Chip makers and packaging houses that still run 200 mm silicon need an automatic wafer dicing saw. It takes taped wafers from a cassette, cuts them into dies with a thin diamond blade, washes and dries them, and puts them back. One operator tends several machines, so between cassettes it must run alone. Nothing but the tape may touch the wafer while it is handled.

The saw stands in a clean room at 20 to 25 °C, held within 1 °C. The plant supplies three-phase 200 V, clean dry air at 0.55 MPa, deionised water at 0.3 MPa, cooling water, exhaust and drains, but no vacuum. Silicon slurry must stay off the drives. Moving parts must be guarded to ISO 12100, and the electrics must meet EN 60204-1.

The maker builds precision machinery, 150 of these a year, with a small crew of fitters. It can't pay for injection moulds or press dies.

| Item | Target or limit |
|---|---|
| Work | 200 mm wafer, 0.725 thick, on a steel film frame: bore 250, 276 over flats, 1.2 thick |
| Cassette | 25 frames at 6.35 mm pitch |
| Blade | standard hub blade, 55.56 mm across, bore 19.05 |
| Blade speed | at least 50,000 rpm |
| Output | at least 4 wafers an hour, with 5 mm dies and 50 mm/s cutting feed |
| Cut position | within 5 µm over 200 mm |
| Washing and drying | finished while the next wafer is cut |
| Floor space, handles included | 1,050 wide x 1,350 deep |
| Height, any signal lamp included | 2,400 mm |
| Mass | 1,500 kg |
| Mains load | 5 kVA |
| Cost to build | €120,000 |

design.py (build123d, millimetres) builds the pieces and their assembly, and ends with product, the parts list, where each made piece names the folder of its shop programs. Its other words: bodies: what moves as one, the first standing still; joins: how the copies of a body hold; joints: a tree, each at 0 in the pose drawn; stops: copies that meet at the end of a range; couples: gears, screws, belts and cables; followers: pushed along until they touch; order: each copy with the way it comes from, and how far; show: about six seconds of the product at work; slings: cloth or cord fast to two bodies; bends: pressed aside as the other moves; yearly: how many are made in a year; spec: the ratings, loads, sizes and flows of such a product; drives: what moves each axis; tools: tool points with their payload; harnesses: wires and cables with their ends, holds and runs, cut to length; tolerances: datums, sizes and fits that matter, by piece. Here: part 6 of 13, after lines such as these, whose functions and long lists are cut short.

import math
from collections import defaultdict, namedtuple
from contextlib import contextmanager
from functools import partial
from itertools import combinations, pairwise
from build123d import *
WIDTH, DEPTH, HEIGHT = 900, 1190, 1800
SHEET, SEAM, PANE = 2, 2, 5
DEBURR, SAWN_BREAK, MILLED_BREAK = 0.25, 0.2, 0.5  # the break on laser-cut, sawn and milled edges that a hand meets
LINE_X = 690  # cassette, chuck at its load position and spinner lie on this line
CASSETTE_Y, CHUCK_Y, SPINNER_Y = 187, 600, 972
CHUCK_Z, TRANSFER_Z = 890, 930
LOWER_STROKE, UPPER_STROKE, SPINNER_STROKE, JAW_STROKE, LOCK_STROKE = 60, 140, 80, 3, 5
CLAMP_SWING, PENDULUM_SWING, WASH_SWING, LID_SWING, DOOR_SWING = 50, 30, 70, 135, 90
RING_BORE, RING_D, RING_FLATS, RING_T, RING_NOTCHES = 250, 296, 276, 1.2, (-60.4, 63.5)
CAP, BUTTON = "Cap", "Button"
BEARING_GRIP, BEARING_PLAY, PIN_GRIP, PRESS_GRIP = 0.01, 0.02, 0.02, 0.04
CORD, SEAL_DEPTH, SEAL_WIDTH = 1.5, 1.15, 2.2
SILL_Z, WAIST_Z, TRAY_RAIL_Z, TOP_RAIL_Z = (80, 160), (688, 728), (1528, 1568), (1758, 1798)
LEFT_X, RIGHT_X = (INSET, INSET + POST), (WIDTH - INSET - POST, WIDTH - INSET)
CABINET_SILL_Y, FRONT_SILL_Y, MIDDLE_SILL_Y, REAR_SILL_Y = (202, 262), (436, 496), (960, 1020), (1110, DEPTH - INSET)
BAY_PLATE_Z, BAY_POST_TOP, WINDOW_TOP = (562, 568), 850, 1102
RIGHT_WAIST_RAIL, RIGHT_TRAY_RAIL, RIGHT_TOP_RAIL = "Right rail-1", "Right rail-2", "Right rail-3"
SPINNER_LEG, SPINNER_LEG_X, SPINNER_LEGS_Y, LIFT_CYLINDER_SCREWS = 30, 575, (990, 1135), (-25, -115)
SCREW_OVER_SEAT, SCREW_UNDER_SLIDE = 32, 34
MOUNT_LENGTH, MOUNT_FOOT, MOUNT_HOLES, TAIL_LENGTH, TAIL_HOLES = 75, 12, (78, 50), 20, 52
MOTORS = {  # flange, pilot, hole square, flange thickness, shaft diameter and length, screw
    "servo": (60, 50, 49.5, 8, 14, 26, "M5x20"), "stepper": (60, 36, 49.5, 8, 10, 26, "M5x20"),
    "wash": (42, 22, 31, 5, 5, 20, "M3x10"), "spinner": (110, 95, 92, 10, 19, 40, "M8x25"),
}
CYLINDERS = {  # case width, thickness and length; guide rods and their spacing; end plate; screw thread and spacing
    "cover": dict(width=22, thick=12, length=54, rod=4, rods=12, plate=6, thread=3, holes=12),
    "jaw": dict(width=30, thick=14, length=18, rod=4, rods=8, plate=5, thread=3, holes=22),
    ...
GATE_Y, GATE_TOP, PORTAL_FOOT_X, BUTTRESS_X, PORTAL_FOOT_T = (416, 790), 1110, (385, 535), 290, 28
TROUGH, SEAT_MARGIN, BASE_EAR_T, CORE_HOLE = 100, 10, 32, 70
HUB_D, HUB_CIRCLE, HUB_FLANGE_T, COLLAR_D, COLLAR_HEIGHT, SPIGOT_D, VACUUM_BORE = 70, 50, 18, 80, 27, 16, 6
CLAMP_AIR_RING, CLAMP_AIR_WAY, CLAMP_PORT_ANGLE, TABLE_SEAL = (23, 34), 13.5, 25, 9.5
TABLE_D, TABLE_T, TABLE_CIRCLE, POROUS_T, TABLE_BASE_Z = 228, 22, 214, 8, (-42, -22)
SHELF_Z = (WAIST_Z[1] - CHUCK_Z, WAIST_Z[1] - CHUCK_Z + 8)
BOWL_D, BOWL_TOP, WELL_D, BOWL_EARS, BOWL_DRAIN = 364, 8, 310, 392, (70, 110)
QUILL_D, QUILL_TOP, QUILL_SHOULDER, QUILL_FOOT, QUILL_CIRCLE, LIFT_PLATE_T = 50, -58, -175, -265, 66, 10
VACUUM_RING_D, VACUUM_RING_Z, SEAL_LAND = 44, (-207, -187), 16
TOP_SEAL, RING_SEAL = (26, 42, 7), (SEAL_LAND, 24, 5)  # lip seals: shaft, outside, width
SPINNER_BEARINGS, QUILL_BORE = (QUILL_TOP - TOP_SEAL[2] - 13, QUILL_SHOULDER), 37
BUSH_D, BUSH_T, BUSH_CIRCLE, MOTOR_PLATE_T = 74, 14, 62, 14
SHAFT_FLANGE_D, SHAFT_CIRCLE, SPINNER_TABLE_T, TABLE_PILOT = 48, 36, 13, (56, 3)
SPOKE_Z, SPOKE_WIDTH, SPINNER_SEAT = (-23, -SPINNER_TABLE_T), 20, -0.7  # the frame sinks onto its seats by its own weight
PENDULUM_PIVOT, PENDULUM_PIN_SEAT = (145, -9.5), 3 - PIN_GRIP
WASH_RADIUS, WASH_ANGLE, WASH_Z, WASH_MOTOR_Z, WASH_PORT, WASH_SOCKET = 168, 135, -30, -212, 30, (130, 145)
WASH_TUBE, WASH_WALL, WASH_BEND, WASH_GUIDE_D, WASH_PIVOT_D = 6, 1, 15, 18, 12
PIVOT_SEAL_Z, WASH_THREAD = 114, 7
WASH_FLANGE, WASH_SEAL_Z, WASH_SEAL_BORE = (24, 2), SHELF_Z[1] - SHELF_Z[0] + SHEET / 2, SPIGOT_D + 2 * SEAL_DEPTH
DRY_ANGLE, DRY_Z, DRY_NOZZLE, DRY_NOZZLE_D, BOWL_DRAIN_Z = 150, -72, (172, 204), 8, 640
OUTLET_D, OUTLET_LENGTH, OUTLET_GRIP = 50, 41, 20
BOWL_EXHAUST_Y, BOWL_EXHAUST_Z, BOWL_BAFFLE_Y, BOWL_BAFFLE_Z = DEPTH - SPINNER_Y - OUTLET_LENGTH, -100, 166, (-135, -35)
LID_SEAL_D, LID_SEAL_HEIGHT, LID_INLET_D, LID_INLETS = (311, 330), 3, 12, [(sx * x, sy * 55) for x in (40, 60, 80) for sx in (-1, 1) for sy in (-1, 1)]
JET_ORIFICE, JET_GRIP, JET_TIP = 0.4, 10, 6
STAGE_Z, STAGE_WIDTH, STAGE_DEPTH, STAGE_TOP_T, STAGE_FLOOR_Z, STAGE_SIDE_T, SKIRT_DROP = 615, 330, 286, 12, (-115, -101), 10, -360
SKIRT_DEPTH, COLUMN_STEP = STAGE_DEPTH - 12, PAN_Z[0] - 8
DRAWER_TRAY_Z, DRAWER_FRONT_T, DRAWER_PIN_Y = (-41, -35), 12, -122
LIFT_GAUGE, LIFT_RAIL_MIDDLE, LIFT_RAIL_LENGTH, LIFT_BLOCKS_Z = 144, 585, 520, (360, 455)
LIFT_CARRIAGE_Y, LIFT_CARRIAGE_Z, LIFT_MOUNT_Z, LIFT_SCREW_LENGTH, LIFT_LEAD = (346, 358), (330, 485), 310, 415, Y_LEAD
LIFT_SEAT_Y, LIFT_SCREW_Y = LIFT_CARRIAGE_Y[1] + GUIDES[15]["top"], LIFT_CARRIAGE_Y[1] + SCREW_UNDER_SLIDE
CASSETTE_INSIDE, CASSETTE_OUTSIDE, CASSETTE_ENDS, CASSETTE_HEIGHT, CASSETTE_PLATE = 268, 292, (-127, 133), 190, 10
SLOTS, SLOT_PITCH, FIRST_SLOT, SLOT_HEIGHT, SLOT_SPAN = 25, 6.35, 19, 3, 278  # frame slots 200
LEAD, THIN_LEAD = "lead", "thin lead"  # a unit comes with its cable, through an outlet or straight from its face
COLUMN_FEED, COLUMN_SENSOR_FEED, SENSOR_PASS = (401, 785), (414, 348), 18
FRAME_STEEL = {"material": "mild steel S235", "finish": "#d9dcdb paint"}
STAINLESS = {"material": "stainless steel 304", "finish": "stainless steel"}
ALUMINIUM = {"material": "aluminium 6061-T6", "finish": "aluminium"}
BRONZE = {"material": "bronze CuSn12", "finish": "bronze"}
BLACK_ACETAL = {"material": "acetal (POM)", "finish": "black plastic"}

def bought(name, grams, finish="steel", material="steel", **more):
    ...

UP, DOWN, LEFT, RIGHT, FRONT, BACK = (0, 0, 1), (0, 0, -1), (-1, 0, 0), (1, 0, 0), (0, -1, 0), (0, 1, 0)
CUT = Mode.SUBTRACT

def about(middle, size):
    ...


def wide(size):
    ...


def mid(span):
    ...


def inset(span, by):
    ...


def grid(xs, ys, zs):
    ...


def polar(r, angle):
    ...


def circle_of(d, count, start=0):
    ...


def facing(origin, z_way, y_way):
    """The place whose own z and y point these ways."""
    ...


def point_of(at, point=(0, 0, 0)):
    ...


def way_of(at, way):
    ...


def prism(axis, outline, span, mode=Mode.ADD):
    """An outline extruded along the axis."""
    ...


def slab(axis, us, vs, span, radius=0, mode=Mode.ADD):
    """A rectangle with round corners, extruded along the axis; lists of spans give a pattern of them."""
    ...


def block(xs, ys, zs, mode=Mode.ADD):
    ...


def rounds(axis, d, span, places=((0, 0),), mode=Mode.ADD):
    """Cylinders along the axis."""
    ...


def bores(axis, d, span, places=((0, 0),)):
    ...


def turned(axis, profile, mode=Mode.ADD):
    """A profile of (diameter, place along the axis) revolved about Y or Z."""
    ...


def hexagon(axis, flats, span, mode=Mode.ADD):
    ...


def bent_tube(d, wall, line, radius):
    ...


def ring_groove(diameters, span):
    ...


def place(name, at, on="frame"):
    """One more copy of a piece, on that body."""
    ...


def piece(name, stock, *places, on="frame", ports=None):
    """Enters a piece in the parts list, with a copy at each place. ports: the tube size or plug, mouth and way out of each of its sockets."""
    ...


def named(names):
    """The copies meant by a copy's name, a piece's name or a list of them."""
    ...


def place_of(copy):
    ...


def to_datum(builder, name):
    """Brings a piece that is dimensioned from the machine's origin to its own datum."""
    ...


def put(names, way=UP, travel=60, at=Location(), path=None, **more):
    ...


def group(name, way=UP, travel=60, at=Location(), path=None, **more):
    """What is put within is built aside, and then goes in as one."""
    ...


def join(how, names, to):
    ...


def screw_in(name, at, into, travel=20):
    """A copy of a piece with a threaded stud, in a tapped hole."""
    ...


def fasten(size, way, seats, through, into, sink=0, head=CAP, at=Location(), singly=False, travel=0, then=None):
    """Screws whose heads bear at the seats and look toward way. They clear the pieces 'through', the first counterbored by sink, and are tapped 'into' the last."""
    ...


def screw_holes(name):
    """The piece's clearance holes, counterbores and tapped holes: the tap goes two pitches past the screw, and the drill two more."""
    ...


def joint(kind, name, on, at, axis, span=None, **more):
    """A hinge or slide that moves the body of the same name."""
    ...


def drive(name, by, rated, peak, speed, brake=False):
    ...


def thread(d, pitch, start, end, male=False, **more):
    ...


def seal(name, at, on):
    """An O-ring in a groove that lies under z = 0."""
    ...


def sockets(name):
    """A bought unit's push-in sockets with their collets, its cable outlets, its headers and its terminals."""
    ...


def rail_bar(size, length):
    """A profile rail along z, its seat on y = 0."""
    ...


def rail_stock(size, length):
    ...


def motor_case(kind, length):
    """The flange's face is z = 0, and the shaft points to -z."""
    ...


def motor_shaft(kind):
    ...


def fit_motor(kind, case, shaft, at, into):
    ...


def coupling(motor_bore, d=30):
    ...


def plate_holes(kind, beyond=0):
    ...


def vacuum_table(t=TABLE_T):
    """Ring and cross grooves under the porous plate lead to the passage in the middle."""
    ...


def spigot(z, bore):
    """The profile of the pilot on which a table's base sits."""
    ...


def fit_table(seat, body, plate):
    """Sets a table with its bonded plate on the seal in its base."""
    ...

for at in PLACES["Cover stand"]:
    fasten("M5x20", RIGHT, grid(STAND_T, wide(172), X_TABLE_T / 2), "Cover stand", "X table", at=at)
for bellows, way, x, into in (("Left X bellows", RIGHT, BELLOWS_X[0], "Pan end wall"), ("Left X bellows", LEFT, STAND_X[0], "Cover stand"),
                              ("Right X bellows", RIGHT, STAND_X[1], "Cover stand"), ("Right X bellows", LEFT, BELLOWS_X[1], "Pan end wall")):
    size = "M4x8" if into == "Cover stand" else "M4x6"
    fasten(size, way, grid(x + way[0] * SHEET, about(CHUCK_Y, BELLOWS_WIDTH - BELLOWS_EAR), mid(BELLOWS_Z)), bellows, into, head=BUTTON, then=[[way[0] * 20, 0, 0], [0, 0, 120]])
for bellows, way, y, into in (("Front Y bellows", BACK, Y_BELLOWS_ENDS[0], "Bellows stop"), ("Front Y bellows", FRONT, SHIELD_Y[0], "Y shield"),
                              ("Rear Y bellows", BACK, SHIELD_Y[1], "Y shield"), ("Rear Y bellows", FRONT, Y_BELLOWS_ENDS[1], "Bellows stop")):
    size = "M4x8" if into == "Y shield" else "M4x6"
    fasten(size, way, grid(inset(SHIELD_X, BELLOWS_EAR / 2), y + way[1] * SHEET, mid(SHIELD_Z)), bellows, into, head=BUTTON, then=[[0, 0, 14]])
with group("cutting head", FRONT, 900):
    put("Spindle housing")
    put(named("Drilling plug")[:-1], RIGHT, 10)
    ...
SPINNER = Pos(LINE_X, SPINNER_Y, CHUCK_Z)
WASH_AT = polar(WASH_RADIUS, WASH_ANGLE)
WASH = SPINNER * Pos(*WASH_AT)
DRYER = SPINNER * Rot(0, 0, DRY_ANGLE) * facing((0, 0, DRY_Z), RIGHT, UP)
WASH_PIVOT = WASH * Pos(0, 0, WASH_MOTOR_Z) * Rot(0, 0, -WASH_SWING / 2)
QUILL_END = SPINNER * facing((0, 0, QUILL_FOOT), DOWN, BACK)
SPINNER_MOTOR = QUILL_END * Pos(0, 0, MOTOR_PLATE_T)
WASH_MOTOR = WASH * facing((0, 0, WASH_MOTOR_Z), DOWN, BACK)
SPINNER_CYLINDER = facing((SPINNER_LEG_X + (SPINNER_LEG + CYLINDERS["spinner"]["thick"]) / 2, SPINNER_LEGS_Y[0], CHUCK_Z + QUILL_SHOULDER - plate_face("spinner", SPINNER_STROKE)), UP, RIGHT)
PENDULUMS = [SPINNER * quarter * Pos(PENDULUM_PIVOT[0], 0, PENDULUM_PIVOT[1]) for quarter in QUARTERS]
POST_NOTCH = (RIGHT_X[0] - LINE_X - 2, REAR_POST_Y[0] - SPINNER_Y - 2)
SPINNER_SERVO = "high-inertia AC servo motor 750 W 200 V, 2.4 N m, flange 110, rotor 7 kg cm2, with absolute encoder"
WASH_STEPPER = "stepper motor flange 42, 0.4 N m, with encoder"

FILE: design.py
@piece("Quill bush", BLACK_ACETAL, SPINNER * Pos(0, 0, SHELF_Z[1]))
def make_quill_bush():
    """Steadies the quill right under the lowered table, and shuts the shelf round it; it is centred on the quill before its screws are tightened."""
    with BuildPart() as p:
        bore = QUILL_D + 0.1
        turned("Z", [(bore + 2, 0), (BUSH_D, 0), (BUSH_D, BUSH_T), (bore, BUSH_T), (bore, 1)])
        screw_holes("Quill bush")
    return p.part

@piece("Spinner motor plate", ALUMINIUM, QUILL_END, on="spinner lift")
def make_spinner_motor_plate():
    with BuildPart() as p:
        size, pilot = MOTORS["spinner"][:2]
        slab("Z", wide(size), wide(size), (0, MOTOR_PLATE_T), 4)
        rounds("Z", QUILL_D - 0.04, (-2.5, 0))
        bores("Z", 42, (-2.5, MOTOR_PLATE_T))
        bores("Z", pilot, (MOTOR_PLATE_T - 2.5, MOTOR_PLATE_T))
        screw_holes("Spinner motor plate")
    return p.part


@piece("Spinner motor case", bought(SPINNER_SERVO, 3900, "black paint"), SPINNER_MOTOR, on="spinner lift", ports={"cable": (LEAD, (-59, -20, 60), LEFT)})
def make_spinner_motor_case():
    with BuildPart() as p:
        motor_case("spinner", 115)
        sockets("Spinner motor case")
        screw_holes("Spinner motor case")
    return p.part


@piece("Spinner motor shaft", bought(SPINNER_SERVO, 155), SPINNER_MOTOR, on="spinner")
def make_spinner_motor_shaft():
    with BuildPart() as p:
        motor_shaft("spinner")
    return p.part


@piece("Spinner coupling", bought("disc coupling 40 x 34, clamp hubs 10 and 19", 95, "aluminium", "aluminium"), QUILL_END * Pos(0, 0, -MOUNT_LENGTH), on="spinner")
def make_spinner_coupling():
    with BuildPart() as p:
        coupling(MOTORS["spinner"][4], 40)
    return p.part


def lip_seal(shaft, outside, width):
    """Its open side is at the top."""
    seat = outside + 0.2
    turned("Z", [(shaft + 2, 0), (seat, 0), (seat, width), (outside - 2, width), (outside - 2, 1.5), (shaft + 4, 1.5), (shaft + 2, width - 1), (shaft, width - 1), (shaft, width - 2)])


def lip_seal_stock(sizes, grams):
    return bought("rotary shaft seal {} x {} x {}, FKM with stainless spring".format(*sizes), grams, "black rubber", "rubber FKM")


@piece("Quill seal", lip_seal_stock(TOP_SEAL, 9), SPINNER * Pos(0, 0, QUILL_TOP - TOP_SEAL[2]), on="spinner lift")
def make_quill_seal():
    with BuildPart() as p:
        lip_seal(*TOP_SEAL)
    return p.part


@piece("Vacuum seal", lip_seal_stock(RING_SEAL, 2), *(SPINNER * facing((0, 0, z), way, BACK) for z, way in zip(inset(VACUUM_RING_Z, RING_SEAL[2]), (DOWN, UP))), on="spinner lift")
def make_vacuum_seal():
    with BuildPart() as p:
        lip_seal(*RING_SEAL)
    return p.part


@piece("Vacuum ring", BRONZE, SPINNER * Pos(0, 0, mid(VACUUM_RING_Z)), on="spinner lift")
def make_vacuum_ring():
    """Leads the vacuum into the turning shaft between two lip seals."""
    with BuildPart() as p:
        half, outside, (_, seat, width) = (VACUUM_RING_Z[1] - VACUUM_RING_Z[0]) / 2, VACUUM_RING_D + 1.5 * PRESS_GRIP, RING_SEAL
        side = [(SEAL_LAND + 3, half - width), (seat, half - width), (seat, half), (outside - 1, half), (outside, half - 1), (outside, 2), (VACUUM_RING_D - 4, 2)]
        turned("Z", side + [(d, -z) for d, z in side[::-1]])
        bores("Y", 3, wide(VACUUM_RING_D))
    return p.part


@piece("Spinner bearing outer", {"bought": "BEARING 6004"}, *(SPINNER * Pos(0, 0, z) for z in SPINNER_BEARINGS), on="spinner lift")
def make_spinner_bearing_outer():
    with BuildPart() as p:
        turned("Z", [(27.1, 0), (42, 0), (42, 12), (27.1, 12)])
    return p.part


@piece("Spinner bearing inner", {"bought": "BEARING 6004"}, *(SPINNER * Pos(0, 0, z) for z in SPINNER_BEARINGS), on="spinner")
def make_spinner_bearing_inner():
    with BuildPart() as p:
        turned("Z", [(20, 0), (27, 0), (27, 12), (20, 12)])
    return p.part


@piece("Spinner spacer", STAINLESS, SPINNER * Pos(0, 0, SPINNER_BEARINGS[1] + 12), on="spinner")
def make_spinner_spacer():
    """The lock nut clamps both inner rings through it, against the shaft's shoulder."""
    with BuildPart() as p:
        span = (0, SPINNER_BEARINGS[0] - SPINNER_BEARINGS[1] - 12)
        rounds("Z", 25, span)
        bores("Z", 20.1, span)
    return p.part


@piece("Spinner shaft", {**STAINLESS, "threads": [thread(20, 1, (0, 0, QUILL_SHOULDER), (0, 0, QUILL_SHOULDER - 10), True)]}, SPINNER, on="spinner")
def make_spinner_shaft():
    with BuildPart() as p:
        top, end, seat, (upper, lower), land = TABLE_BASE_Z[0], QUILL_FOOT + 31, 20 + BEARING_GRIP, SPINNER_BEARINGS, VACUUM_RING_Z[0] - 2
        turned("Z", [(0, end), (9, end), (10, end + 0.5), (10, land), (SEAL_LAND - 1, land), (SEAL_LAND, land + 1), (SEAL_LAND, lower - 10), (18.6, lower - 10), (20, lower - 9.3), (20, lower), (18.5, lower),
                     (18.5, lower + 2), (seat, lower + 2), (seat, upper + 12), (TOP_SEAL[0] - 1, upper + 12), (TOP_SEAL[0], upper + 14), (TOP_SEAL[0], top - 12),
                     (SHAFT_FLANGE_D, top - 12), (SHAFT_FLANGE_D, top), *spigot(top, 0)])
        bores("Z", VACUUM_BORE, (mid(VACUUM_RING_Z) - 3, top + 5))
        bores("Y", 3.5, wide(SEAL_LAND), [(0, mid(VACUUM_RING_Z))])
        screw_holes("Spinner shaft")
    return p.part


@piece("Spinner lock nut", bought("bearing lock nut M20 x 1", 19, threads=[thread(20, 1, (0, 0, 0), (0, 0, -6))]), SPINNER * Pos(0, 0, QUILL_SHOULDER), on="spinner")
def make_spinner_lock_nut():
    with BuildPart() as p:
        turned("Z", [(20, 0), (26, 0), (32, -2), (32, -6), (20, -6)])
    return p.part


@piece("Spinner shelf", FRAME_STEEL, SPINNER * Pos(0, 0, SHELF_Z[0]))
def make_spinner_shelf():
    with BuildPart() as p:
        span, right = (0, SHELF_Z[1] - SHELF_Z[0]), RIGHT_X[1] - LINE_X
        prism("Z", [(-170, -170), (right, -170), (right, POST_NOTCH[1]), (*POST_NOTCH, 4), (POST_NOTCH[0], 180), (-170, 180)], span)
        bores("Z", QUILL_D + 2, span)
        bores("Z", 54, span, [BOWL_DRAIN])
        bores("Z", WASH_GUIDE_D, span, [WASH_AT])
        screw_holes("Spinner shelf")
    return p.part


@piece("Bowl floor", STAINLESS, SPINNER * Pos(0, 0, SHELF_Z[1]))
def make_bowl_floor():
    with BuildPart() as p:
        rounds("Z", BOWL_D, (0, SHEET))
        rounds("Z", 40, (0, SHEET), circle_of(BOWL_EARS - 20, 4, 45))
        bores("Z", COLLAR_D - 4, (0, SHEET))
        bores("Z", 46, (0, SHEET), [BOWL_DRAIN])
        bores("Z", WASH_SEAL_BORE, (0, SHEET), [WASH_AT])
        screw_holes("Bowl floor")
    return p.part


@piece("Bowl wall", STAINLESS, SPINNER * Pos(0, 0, SHELF_Z[1] + SHEET))
def make_bowl_wall():
    with BuildPart() as p:
        height = BOWL_TOP - SHELF_Z[1] - SHEET
        turned("Z", [(BOWL_D - 2 * SHEET, 0), (BOWL_D, 0), (BOWL_D, height), (BOWL_D - 2 * SHEET, height)])
        with Locations(Rot(0, 0, DRY_ANGLE) * facing((BOWL_D / 2, 0, DRY_Z - SHELF_Z[1] - SHEET), RIGHT, UP)):
            Cylinder(DRY_NOZZLE_D / 2 + 0.1, 4 * SHEET, mode=CUT)
        bores("Y", OUTLET_D, (BOWL_EXHAUST_Y, BOWL_D / 2), [(0, BOWL_EXHAUST_Z - SHELF_Z[1] - SHEET)])
    return p.part


@piece("Bowl outlet", STAINLESS, SPINNER * Pos(*BOWL_DRAIN, SHELF_Z[1]), SPINNER * facing((0, BOWL_EXHAUST_Y, BOWL_EXHAUST_Z), FRONT, UP))
def make_bowl_outlet():
    """One in the floor for the water, and one in the wall for the fab's exhaust hose."""
    with BuildPart() as p:
        rounds("Z", OUTLET_D, (-OUTLET_LENGTH, 0))
        bores("Z", OUTLET_D - 2 * SHEET, (-OUTLET_LENGTH, 0))
    return p.part


@piece("Bowl baffle", STAINLESS, SPINNER * Pos(0, BOWL_BAFFLE_Y, 0))
def make_bowl_baffle():
    """Stands before the exhaust: the flung water runs down it to the drain, and the air turns round its upper and lower edge."""
    with BuildPart() as p:
        block(wide(2 * math.sqrt((BOWL_D / 2 - SHEET) ** 2 - BOWL_BAFFLE_Y ** 2)), (-SHEET, 0), BOWL_BAFFLE_Z)
    return p.part


@piece("Bowl drain", bought("moulded elbow hose, bore 50", 110, "black rubber", "rubber EPDM"), SPINNER * Pos(*BOWL_DRAIN, SHELF_Z[1] - OUTLET_LENGTH + OUTLET_GRIP))
def make_bowl_drain():
    """Pulls off the outlet, so that the bowl lifts out."""
    with BuildPart() as p:
        drop = CHUCK_Z + SHELF_Z[1] - OUTLET_LENGTH + OUTLET_GRIP - BOWL_DRAIN_Z
        bent_tube(56, 3.2, [(0, 0, 0), (0, 0, -drop), (0, DEPTH - SPINNER_Y - BOWL_DRAIN[1], -drop)], 40)
    return p.part


@piece("Hose clip", bought("worm drive hose clip 50 to 70, band 9", 20, **STAINLESS), place_of("Bowl drain-1") * Pos(0, 0, -10))
def make_hose_clip():
    with BuildPart() as p:
        rounds("Z", 57.4, wide(9))
        rounds("Y", 9, wide(22), [(32, 0)])
        bores("Z", 55.8, wide(9))
    return p.part


@piece("Drying nozzle", STAINLESS, DRYER)
def make_drying_nozzle():
    """Blows across the wafer on the lowered table."""
    with BuildPart() as p:
        rounds("Z", DRY_NOZZLE_D, DRY_NOZZLE)
        bores("Z", 4, DRY_NOZZLE)
        screw_holes("Drying nozzle")
    return p.part


@piece("Spinner deck", STAINLESS, SPINNER * Pos(0, 0, BOWL_TOP))
def make_spinner_deck():
    with BuildPart() as p:
        prism("Z", [(-186, -156), (-160, -156, 6), (-160, -190), (188, -190), (188, POST_NOTCH[1]), (*POST_NOTCH, 4), (POST_NOTCH[0], 196), (-186, 196)], (0, SHEET))
        bores("Z", WELL_D, (0, SHEET))
        bores("Z", 10, (0, SHEET), circle_of(BOWL_EARS, 4, 45))  # a key reaches the bowl's screws
    return p.part


@piece("Lid seal", bought("self-adhesive face lip seal 311 x 330 x 3, 40 Shore A", 14, "black rubber", "rubber EPDM"), SPINNER * Pos(0, 0, BOWL_TOP + SHEET))
def make_lid_seal():
    """Lies round the well; the lid bends its lip down by 1."""
    with BuildPart() as p:
        (inside, outside), top = LID_SEAL_D, LID_SEAL_HEIGHT
        turned("Z", [(inside + 9, 0), (outside, 0), (outside, 1), (inside + 9, 1), (inside + 1, top), (inside, top - 0.6)])
    return p.part


def spoke(root):
    """Carries the table and the frame's ring, and is forked for a pendulum."""
    with BuildPart(mode=Mode.PRIVATE) as p:
        (low, top), inner, outer, (end, fork) = SPOKE_Z, RING_BORE / 2 + 2, RING_FLATS / 2, (v + 6 for v in PENDULUM_PIVOT)
        prism("Y", [(root, low), (end, low), (end, fork), (outer, fork), (outer, SPINNER_SEAT), (inner, SPINNER_SEAT), (inner, top), (root, top)], wide(SPOKE_WIDTH))
        slab("Z", (outer - 5, end + 5), wide(10), (low, 0), 3.2, CUT)
        bores("Y", PENDULUM_PIN_SEAT, wide(SPOKE_WIDTH), [PENDULUM_PIVOT])
    return p.part


@piece("Spinner base", ALUMINIUM, SPINNER * Rot(0, 0, 45), on="spinner")
def make_spinner_base():
    """A light hub with four spokes: its recess centres the table, and its skirt covers the bowl's collar."""
    low, top, (pilot, depth), seat, hub = TABLE_BASE_Z[0], SPOKE_Z[1], TABLE_PILOT, SPIGOT_D + 2 * SEAL_WIDTH, COLLAR_D + 14
    arm = spoke(hub / 2 - 5)
    with BuildPart() as p:
        floor = top - depth - 0.2  # clear of the pilot's end: the table seats on the hub and spokes
        turned("Z", [(VACUUM_BORE, floor), (VACUUM_BORE, low + 6), (SPIGOT_D, low + 6), (SPIGOT_D, low + SEAL_DEPTH), (seat, low + SEAL_DEPTH), (seat, low),
                     (COLLAR_D + 6, low), (COLLAR_D + 6, low - 10), (hub, low - 10), (hub, top), (pilot, top), (pilot, floor)])
        with PolarLocations(0, 4, 45):
            add(arm)
        fillet([edge for edge in p.edges().filter_by(Axis.Z) if abs(edge.center().Y) > 1 and abs(math.hypot(*tuple(edge.center())[:2]) - hub / 2) < 0.01], 11)
        ring_groove(about(TABLE_SEAL + CORD, 2 * SEAL_WIDTH), (top - depth - SEAL_DEPTH, top - depth))
        screw_holes("Spinner base")
    return p.part


@piece("Spinner table", ALUMINIUM, SPINNER, on="spinner")
def make_spinner_table():
    with BuildPart() as p:
        vacuum_table(SPINNER_TABLE_T)
        pilot, low = TABLE_PILOT[0] - 0.03, -SPINNER_TABLE_T - TABLE_PILOT[1]
        turned("Z", [(VACUUM_BORE, low), (pilot - 1, low), (pilot, low + 0.5), (pilot, -SPINNER_TABLE_T), (VACUUM_BORE, -SPINNER_TABLE_T)])
        screw_holes("Spinner table")
    return p.part


@piece("Pendulum clamp", STAINLESS)
def make_pendulum_clamp():
    """As the table spins its weight flies out, and the finger comes down on the frame."""
    with BuildPart() as p:
        prism("Y", [(-5.5, -15, 2), (5, -15, 2), (4, 2), (1, 15), (-4, 15.5), (-4, 13.5), (-1.5, 12, 1.6), (-3.5, 2)], wide(9.7))
        bores("Y", 3.1, wide(10))
    return p.part


@piece("Pendulum pin", {"bought": "ISO2338 3x20"}, *(at * facing((0, -10, 0), BACK, UP) for at in PENDULUMS), on="spinner")
def make_pendulum_pin():
    with BuildPart() as p:
        rounds("Z", 3, (0, 20))
    return p.part


@piece("Wash guide", BLACK_ACETAL, WASH * Pos(0, 0, SHELF_Z[0]))
def make_wash_guide():
    """The motor bracket traps its flange under the shelf; an O-ring seals it in the bowl's floor."""
    with BuildPart() as p:
        seat, (flange, t), (low, high) = WASH_GUIDE_D + 2 * PRESS_GRIP, WASH_FLANGE, about(WASH_SEAL_Z, SEAL_WIDTH)
        turned("Z", [(WASH_PIVOT_D, -t), (flange, -t), (flange, 0), (seat, 0), (seat, low), (SPIGOT_D, low), (SPIGOT_D, high), (WASH_GUIDE_D - 1, high), (WASH_GUIDE_D - 1, 70), (WASH_PIVOT_D, 70)])
    return p.part


@piece("Wash motor bracket", ALUMINIUM, WASH * Pos(0, 0, WASH_MOTOR_Z))
def make_wash_motor_bracket():
    with BuildPart() as p:
        height = SHELF_Z[0] - WASH_MOTOR_Z
        block(wide(42), wide(56), (0, height))
        block(wide(70), wide(56), (height - 6, height))
        bores("Z", MOTORS["wash"][1], (0, height))
        bores("Z", WASH_FLANGE[0] + 2, (height - WASH_FLANGE[1], height))
        slab("X", wide(46), (9, 40), wide(42), 5.5, CUT)  # the set screw and the water fitting swing in here
        screw_holes("Wash motor bracket")
    return p.part


@piece("Wash motor case", bought(WASH_STEPPER, 330, "black paint"), WASH_MOTOR, ports={"cable": (LEAD, (0, -25, 12), FRONT)})
def make_wash_motor_case():
    with BuildPart() as p:
        motor_case("wash", 55)
        sockets("Wash motor case")
        screw_holes("Wash motor case")
    return p.part


@piece("Wash motor shaft", bought(WASH_STEPPER, 8), WASH_MOTOR, on="wash arm")
def make_wash_motor_shaft():
    with BuildPart() as p:
        motor_shaft("wash")
    return p.part


@piece("Wash pivot", {**STAINLESS, "threads": [thread(10, 1, (0, 0, WASH_SOCKET[1] - WASH_THREAD), (0, 0, WASH_SOCKET[1]), True)]}, WASH_PIVOT, on="wash arm")
def make_wash_pivot():
    """The water comes in at its side, and rises to the nozzle arm."""
    with BuildPart() as p:
        (floor, top), neck = WASH_SOCKET, WASH_SOCKET[1] - WASH_THREAD
        turned("Z", [(5.02, 4), (WASH_PIVOT_D - 0.1, 4), (WASH_PIVOT_D - 0.1, neck - 2), (8.6, neck - 2), (8.6, neck), (10, neck), (10, top - 0.6), (8.8, top),
                     (6.05, top), (6.05, floor), (4, floor), (4, WASH_PORT - 3), (0, WASH_PORT - 3), (0, 21), (5.02, 21)])
        ring_groove((WASH_PIVOT_D - 2 * SEAL_DEPTH, WASH_PIVOT_D), about(PIVOT_SEAL_Z, SEAL_WIDTH))
        block((-6, -5), wide(12), about(WASH_PORT, 13), CUT)
        screw_holes("Wash pivot")
    return p.part


@piece("Compression nut", bought("compression nut M10 x 1 with ferrule, for tube 6", 6, **STAINLESS, threads=[thread(10, 1, (0, 0, 1 - WASH_THREAD), (0, 0, 0))]),
       WASH_PIVOT * Pos(0, 0, WASH_SOCKET[1]), on="wash arm")
def make_compression_nut():
    with BuildPart() as p:
        hexagon("Z", 12, (1 - WASH_THREAD, 6))
        bores("Z", 10, (1 - WASH_THREAD, 0))
        bores("Z", WASH_TUBE, (0, 6))
    return p.part


def wash_line():
    knee, tip = ([v - w for v, w in zip(polar(WASH_RADIUS, WASH_ANGLE + turn), WASH_AT)] for turn in (30, 60))
    return [(0, 0, WASH_MOTOR_Z + WASH_SOCKET[0]), (0, 0, WASH_Z), (*knee, WASH_Z), (*tip, WASH_Z), (*tip, WASH_Z - 28)]


@piece("Wash nozzle arm", STAINLESS, WASH, on="wash arm")
def make_wash_nozzle_arm():
    """Lies along the bowl's wall until the table is down."""
    with BuildPart() as p:
        bent_tube(WASH_TUBE, WASH_WALL, wash_line(), WASH_BEND)
    return p.part


@piece("Wash nozzle", bought(f"high-pressure fan jet nozzle, sapphire orifice {JET_ORIFICE}, 0.6 l/min at 4 MPa, with ferrule for tube 6", 7, **STAINLESS), WASH * Pos(*wash_line()[-1]), on="wash arm")
def make_wash_nozzle():
    with BuildPart() as p:
        hexagon("Z", 10, (0, JET_GRIP))
        turned("Z", [(0, 0), (9, 0), (9, 2 - JET_TIP), (5, -JET_TIP), (0, -JET_TIP)])
        turned("Z", [(0, JET_GRIP), (WASH_TUBE, JET_GRIP), (WASH_TUBE, 0), (3, 0), (3, 3 - JET_TIP), (JET_ORIFICE, 1.5 - JET_TIP), (JET_ORIFICE, -JET_TIP), (0, -JET_TIP)], CUT)
        prism("X", [(-0.5, -JET_TIP), (0.5, -JET_TIP), (0, 1 - JET_TIP)], wide(10), CUT)
    return p.part


joint("slide", "spinner lift", "frame", point_of(SPINNER_CYLINDER), UP, (-SPINNER_STROKE, 0))
drive("spinner lift", ["Spinner cylinder case", "Spinner cylinder rod"], 400, 440, 100, brake=True)  # the brake is an end lock, which holds at the top only
joint("hinge", "spinner", "spinner lift", point_of(SPINNER, (0, 0, QUILL_TOP)), UP)
joint("hinge", "wash arm", "frame", point_of(WASH, (0, 0, SHELF_Z[1])), UP, (0, WASH_SWING), after={"spinner lift": -SPINNER_STROKE})
drive("wash arm", ["Wash motor case", "Wash motor shaft"], 0.3, 0.4, 90)
spinner_motor = named(["Spinner motor case", "Spinner motor shaft"])
drive("spinner", spinner_motor, 2.4, 7.1, 18000)
put(["Spinner cylinder case", "Spinner cylinder rod"], RIGHT)
fasten("M6x65", BACK, grid(0, CYLINDERS["spinner"]["thick"] / 2 - 4, LIFT_CYLINDER_SCREWS), "Spinner cylinder case", "Spinner leg-1", 4, at=SPINNER_CYLINDER)
with group("spinner drive", UP, 400):
    put("Spinner quill")
    put("Spinner lift plate", UP, 130)
    fasten("M4x12", UP, [(x, y, QUILL_SHOULDER + 5) for x, y in circle_of(QUILL_CIRCLE, 4, 45)], "Spinner lift plate", "Spinner quill", 5, at=SPINNER)
    put(["Spinner bearing outer-1", "Spinner bearing inner-1"])
    put("Quill seal", UP, 15)
    put("Spinner shaft", UP, 195)
    put("Spinner spacer", DOWN, 200)
    put(["Spinner bearing outer-2", "Spinner bearing inner-2"], DOWN, 115)
    put("Spinner lock nut", DOWN, 105)
    with group("vacuum ring", DOWN, 90):
        put("Vacuum ring")
        put("Vacuum seal-1", DOWN, 10)
        put("Vacuum seal-2", UP, 10)
    spinner_fitting = screw_in("Hose fitting", SPINNER * facing((0, 41, mid(VACUUM_RING_Z)), BACK, UP), "Spinner quill")
    put("Spinner coupling", DOWN)
    put("Spinner motor plate", DOWN)
    fasten("M5x20", UP, grid(*[wide(MOTORS["servo"][2])] * 2, MOTOR_PLATE_T - 8), "Spinner motor plate", "Spinner quill", 8, at=QUILL_END)
    fit_motor("spinner", *spinner_motor, SPINNER_MOTOR, "Spinner motor plate")
join("press", ["Spinner bearing outer-1", "Vacuum ring", "Quill seal"], "Spinner quill")
join("press", "Vacuum seal", "Vacuum ring")
join("press", "Spinner bearing inner", "Spinner shaft")
join("clamp", "Spinner coupling", ["Spinner shaft", spinner_motor[1]])
fasten("M5x12", UP, plate_holes("spinner", SPINNER_STROKE + 4), "Spinner lift plate", "Spinner cylinder rod", 6, at=SPINNER_CYLINDER)
leg_tie, theta_tie = (screw_in("Tie mount", facing((SPINNER_LEG_X - SPINNER_LEG / 2, SPINNER_LEGS_Y[0], z), LEFT, UP), "Spinner leg-1", 10) for z in (685, 712))
rail_ties = [screw_in("Tie mount", facing((RIGHT_X[0], y, mid(WAIST_Z) - 8), LEFT, UP), RIGHT_WAIST_RAIL, 10) for y in (830, 455)]
with group("spinner shelf", path=[[0, 0, 280], [0, -50, 0], [450, 0, 0]]):
    put("Spinner shelf")
    put("Wash guide", DOWN, 75)
    put(place("Spigot seal", place_of("Wash guide-1") * Pos(0, 0, WASH_SEAL_Z)), UP, 70)
    put("Wash motor bracket", DOWN)
    fasten("M4x12", DOWN, grid(wide(56), 0, SHELF_Z[0] - 6), "Wash motor bracket", "Spinner shelf", at=WASH)
    fit_motor("wash", "Wash motor case", "Wash motor shaft", WASH_MOTOR, "Wash motor bracket")
    with group("wash pivot", UP, 120):
        put("Wash pivot")
        put(place("Table seal", WASH_PIVOT * Pos(0, 0, PIVOT_SEAL_Z), "wash arm"), UP, 35)
    fasten("M3x6", LEFT, [(-8.5, 0, 14)], [], "Wash pivot", head=BUTTON, at=WASH_PIVOT, travel=30)
    wash_fitting = screw_in("Hose fitting", WASH_PIVOT * facing((-5, 0, WASH_PORT), LEFT, BACK), "Wash pivot", 30)
join("press", "Wash guide", "Spinner shelf")
fasten("M5x12", UP, grid(SPINNER_LEG_X, SPINNER_LEGS_Y, WAIST_Z[1] + 2.5), "Spinner shelf", "Spinner leg", 5.5, singly=True)
fasten("M5x20", UP, grid(mid(RIGHT_X), about(SPINNER_Y, 280), CHUCK_Z + SHELF_Z[1]), "Spinner shelf", RIGHT_WAIST_RAIL)
put("Quill bush", UP, 125)
fasten("M4x16", UP, [(x, y, SHELF_Z[1] + BUSH_T - 5) for x, y in circle_of(BUSH_CIRCLE, 3)], "Quill bush", "Spinner shelf", 5, at=SPINNER)
with group("spinner bowl", path=[[0, 0, 240], [0, -65, 0], [450, 0, 0]]):
    put("Bowl floor")
    bowl_collar = place("Water collar", place_of("Bowl wall-1"))
    put(bowl_collar)
    put("Bowl outlet-1", DOWN)
    put("Bowl wall")
    put("Bowl outlet-2", BACK)
    put("Bowl baffle", UP, 160)
    put("Drying nozzle", UP, 20, DRYER)
    put("Spinner deck")
join("weld", [bowl_collar, "Bowl outlet-1", "Bowl wall"], "Bowl floor")
join("weld", ["Drying nozzle", "Spinner deck", "Bowl outlet-2", "Bowl baffle"], "Bowl wall")
put("Lid seal", UP, 20)
join("glue", "Lid seal", "Spinner deck")
drying_fitting = screw_in("Hose fitting", DRYER * Pos(0, 0, DRY_NOZZLE[1]), "Drying nozzle")
with group("bowl drain", DOWN, 30):
    put("Bowl drain")
    put("Hose clip", UP, 20)
join("press", "Bowl drain", "Bowl outlet-1")
join("clamp", "Bowl drain", "Hose clip")
fasten("M4x8", UP, [(x, y, SHELF_Z[1] + SHEET) for x, y in circle_of(BOWL_EARS, 4, 45)], "Bowl floor", "Spinner shelf", head=BUTTON, at=SPINNER, travel=180)
put("Compression nut", path=[[0, 0, 10], [25, -25, 0], [0, 0, 100]])
with group("wash arm", path=[[0, 0, 24], [25, -8, 0], [0, 0, 100]]):
    put("Wash nozzle arm")
    put("Wash nozzle", DOWN, 15)
join("crimp", ["Compression nut", "Wash nozzle"], "Wash nozzle arm")  # each swages its ferrule onto the tube
seal("Spigot seal", SPINNER * Pos(0, 0, TABLE_BASE_Z[0] + SEAL_DEPTH), "spinner")
with group("spinner table", UP, 80):
    put("Spinner base")
    for k, at in enumerate(PENDULUMS, 1):
        put(place("Pendulum clamp", at, f"pendulum {k}"))
        put(f"Pendulum pin-{k}", FRONT, 22, at)
        join("press", f"Pendulum pin-{k}", "Spinner base")
        joint("hinge", f"pendulum {k}", "spinner", point_of(at), way_of(at, FRONT), (0, PENDULUM_SWING), holds_by="load")
fasten("M5x25", UP, [(x, y, TABLE_BASE_Z[0] + 15) for x, y in circle_of(SHAFT_CIRCLE, 4, 45)], "Spinner base", "Spinner shaft", 11, at=SPINNER)
fit_table(SPINNER * Pos(0, 0, -SPINNER_TABLE_T - TABLE_PILOT[1]), "Spinner table", place("Porous plate", SPINNER, "spinner"))
fasten("M4x16", UP, [(x, y, -6) for x, y in circle_of(TABLE_CIRCLE, 4)], "Spinner table", "Spinner base", 6, at=SPINNER)


# ======== Cassette elevator, inspection drawer and cassette
STAGE = Pos(LINE_X, CASSETTE_Y, STAGE_Z)
LOCATORS = [(x, mid(CASSETTE_ENDS)) for x in wide(200)]  # two pins place the cassette along the gripper's way
LIFT_DRIVE = facing((LINE_X, LIFT_SCREW_Y, LIFT_MOUNT_Z), DOWN, FRONT)
LIFT_RAILS_X = about(LINE_X, LIFT_GAUGE)
DRAWER_FACE = DRAWER_FRONT_T - STAGE_DEPTH / 2  # where the drawer's front meets the stage's sides
SLOT_FLOORS = [FIRST_SLOT + k * SLOT_PITCH for k in range(SLOTS)]
STAGE_SIDE_SCREWS = wide(STAGE_WIDTH - STAGE_SIDE_T), about(DRAWER_FRONT_T / 2, 240)


COLUMN_X = about(LINE_X, LIFT_GAUGE + 32)


@piece("Elevator column", {"material": "aluminium tooling plate", "finish": "aluminium"}, Pos(LINE_X, LIFT_SEAT_Y, SILL_Z[0]))
def make_elevator_column():
    with BuildPart() as p:
        foot, back = SILL_Z[0] + 10, FRONT_SILL_Y[0]
        prism("X", [(LIFT_SEAT_Y, foot), (back, foot), (back, COLUMN_STEP), (GATE_Y[0], COLUMN_STEP), (GATE_Y[0], BAY_POST_TOP), (LIFT_SEAT_Y, BAY_POST_TOP)], COLUMN_X)
        block(about(LINE_X, TROUGH), (LIFT_SEAT_Y, LIFT_SCREW_Y + SCREW_OVER_SEAT), (foot, BAY_POST_TOP), CUT)
        chamfer(p.edges().group_by(Axis.Z)[0], MILLED_BREAK)
        for d, feed in ((16, COLUMN_FEED), (SENSOR_PASS, COLUMN_SENSOR_FEED)):
            bores("X", d, (LINE_X, LIFT_RAILS_X[1] + 20), [feed])
        to_datum(p, "Elevator column")
        screw_holes("Elevator column")
    return p.part


@piece("Elevator rail", rail_stock(15, LIFT_RAIL_LENGTH), *(facing((x, LIFT_SEAT_Y, LIFT_RAIL_MIDDLE), UP, FRONT) for x in LIFT_RAILS_X))
def make_elevator_rail():
    with BuildPart() as p:
        rail_bar(15, LIFT_RAIL_LENGTH)
        screw_holes("Elevator rail")
    return p.part
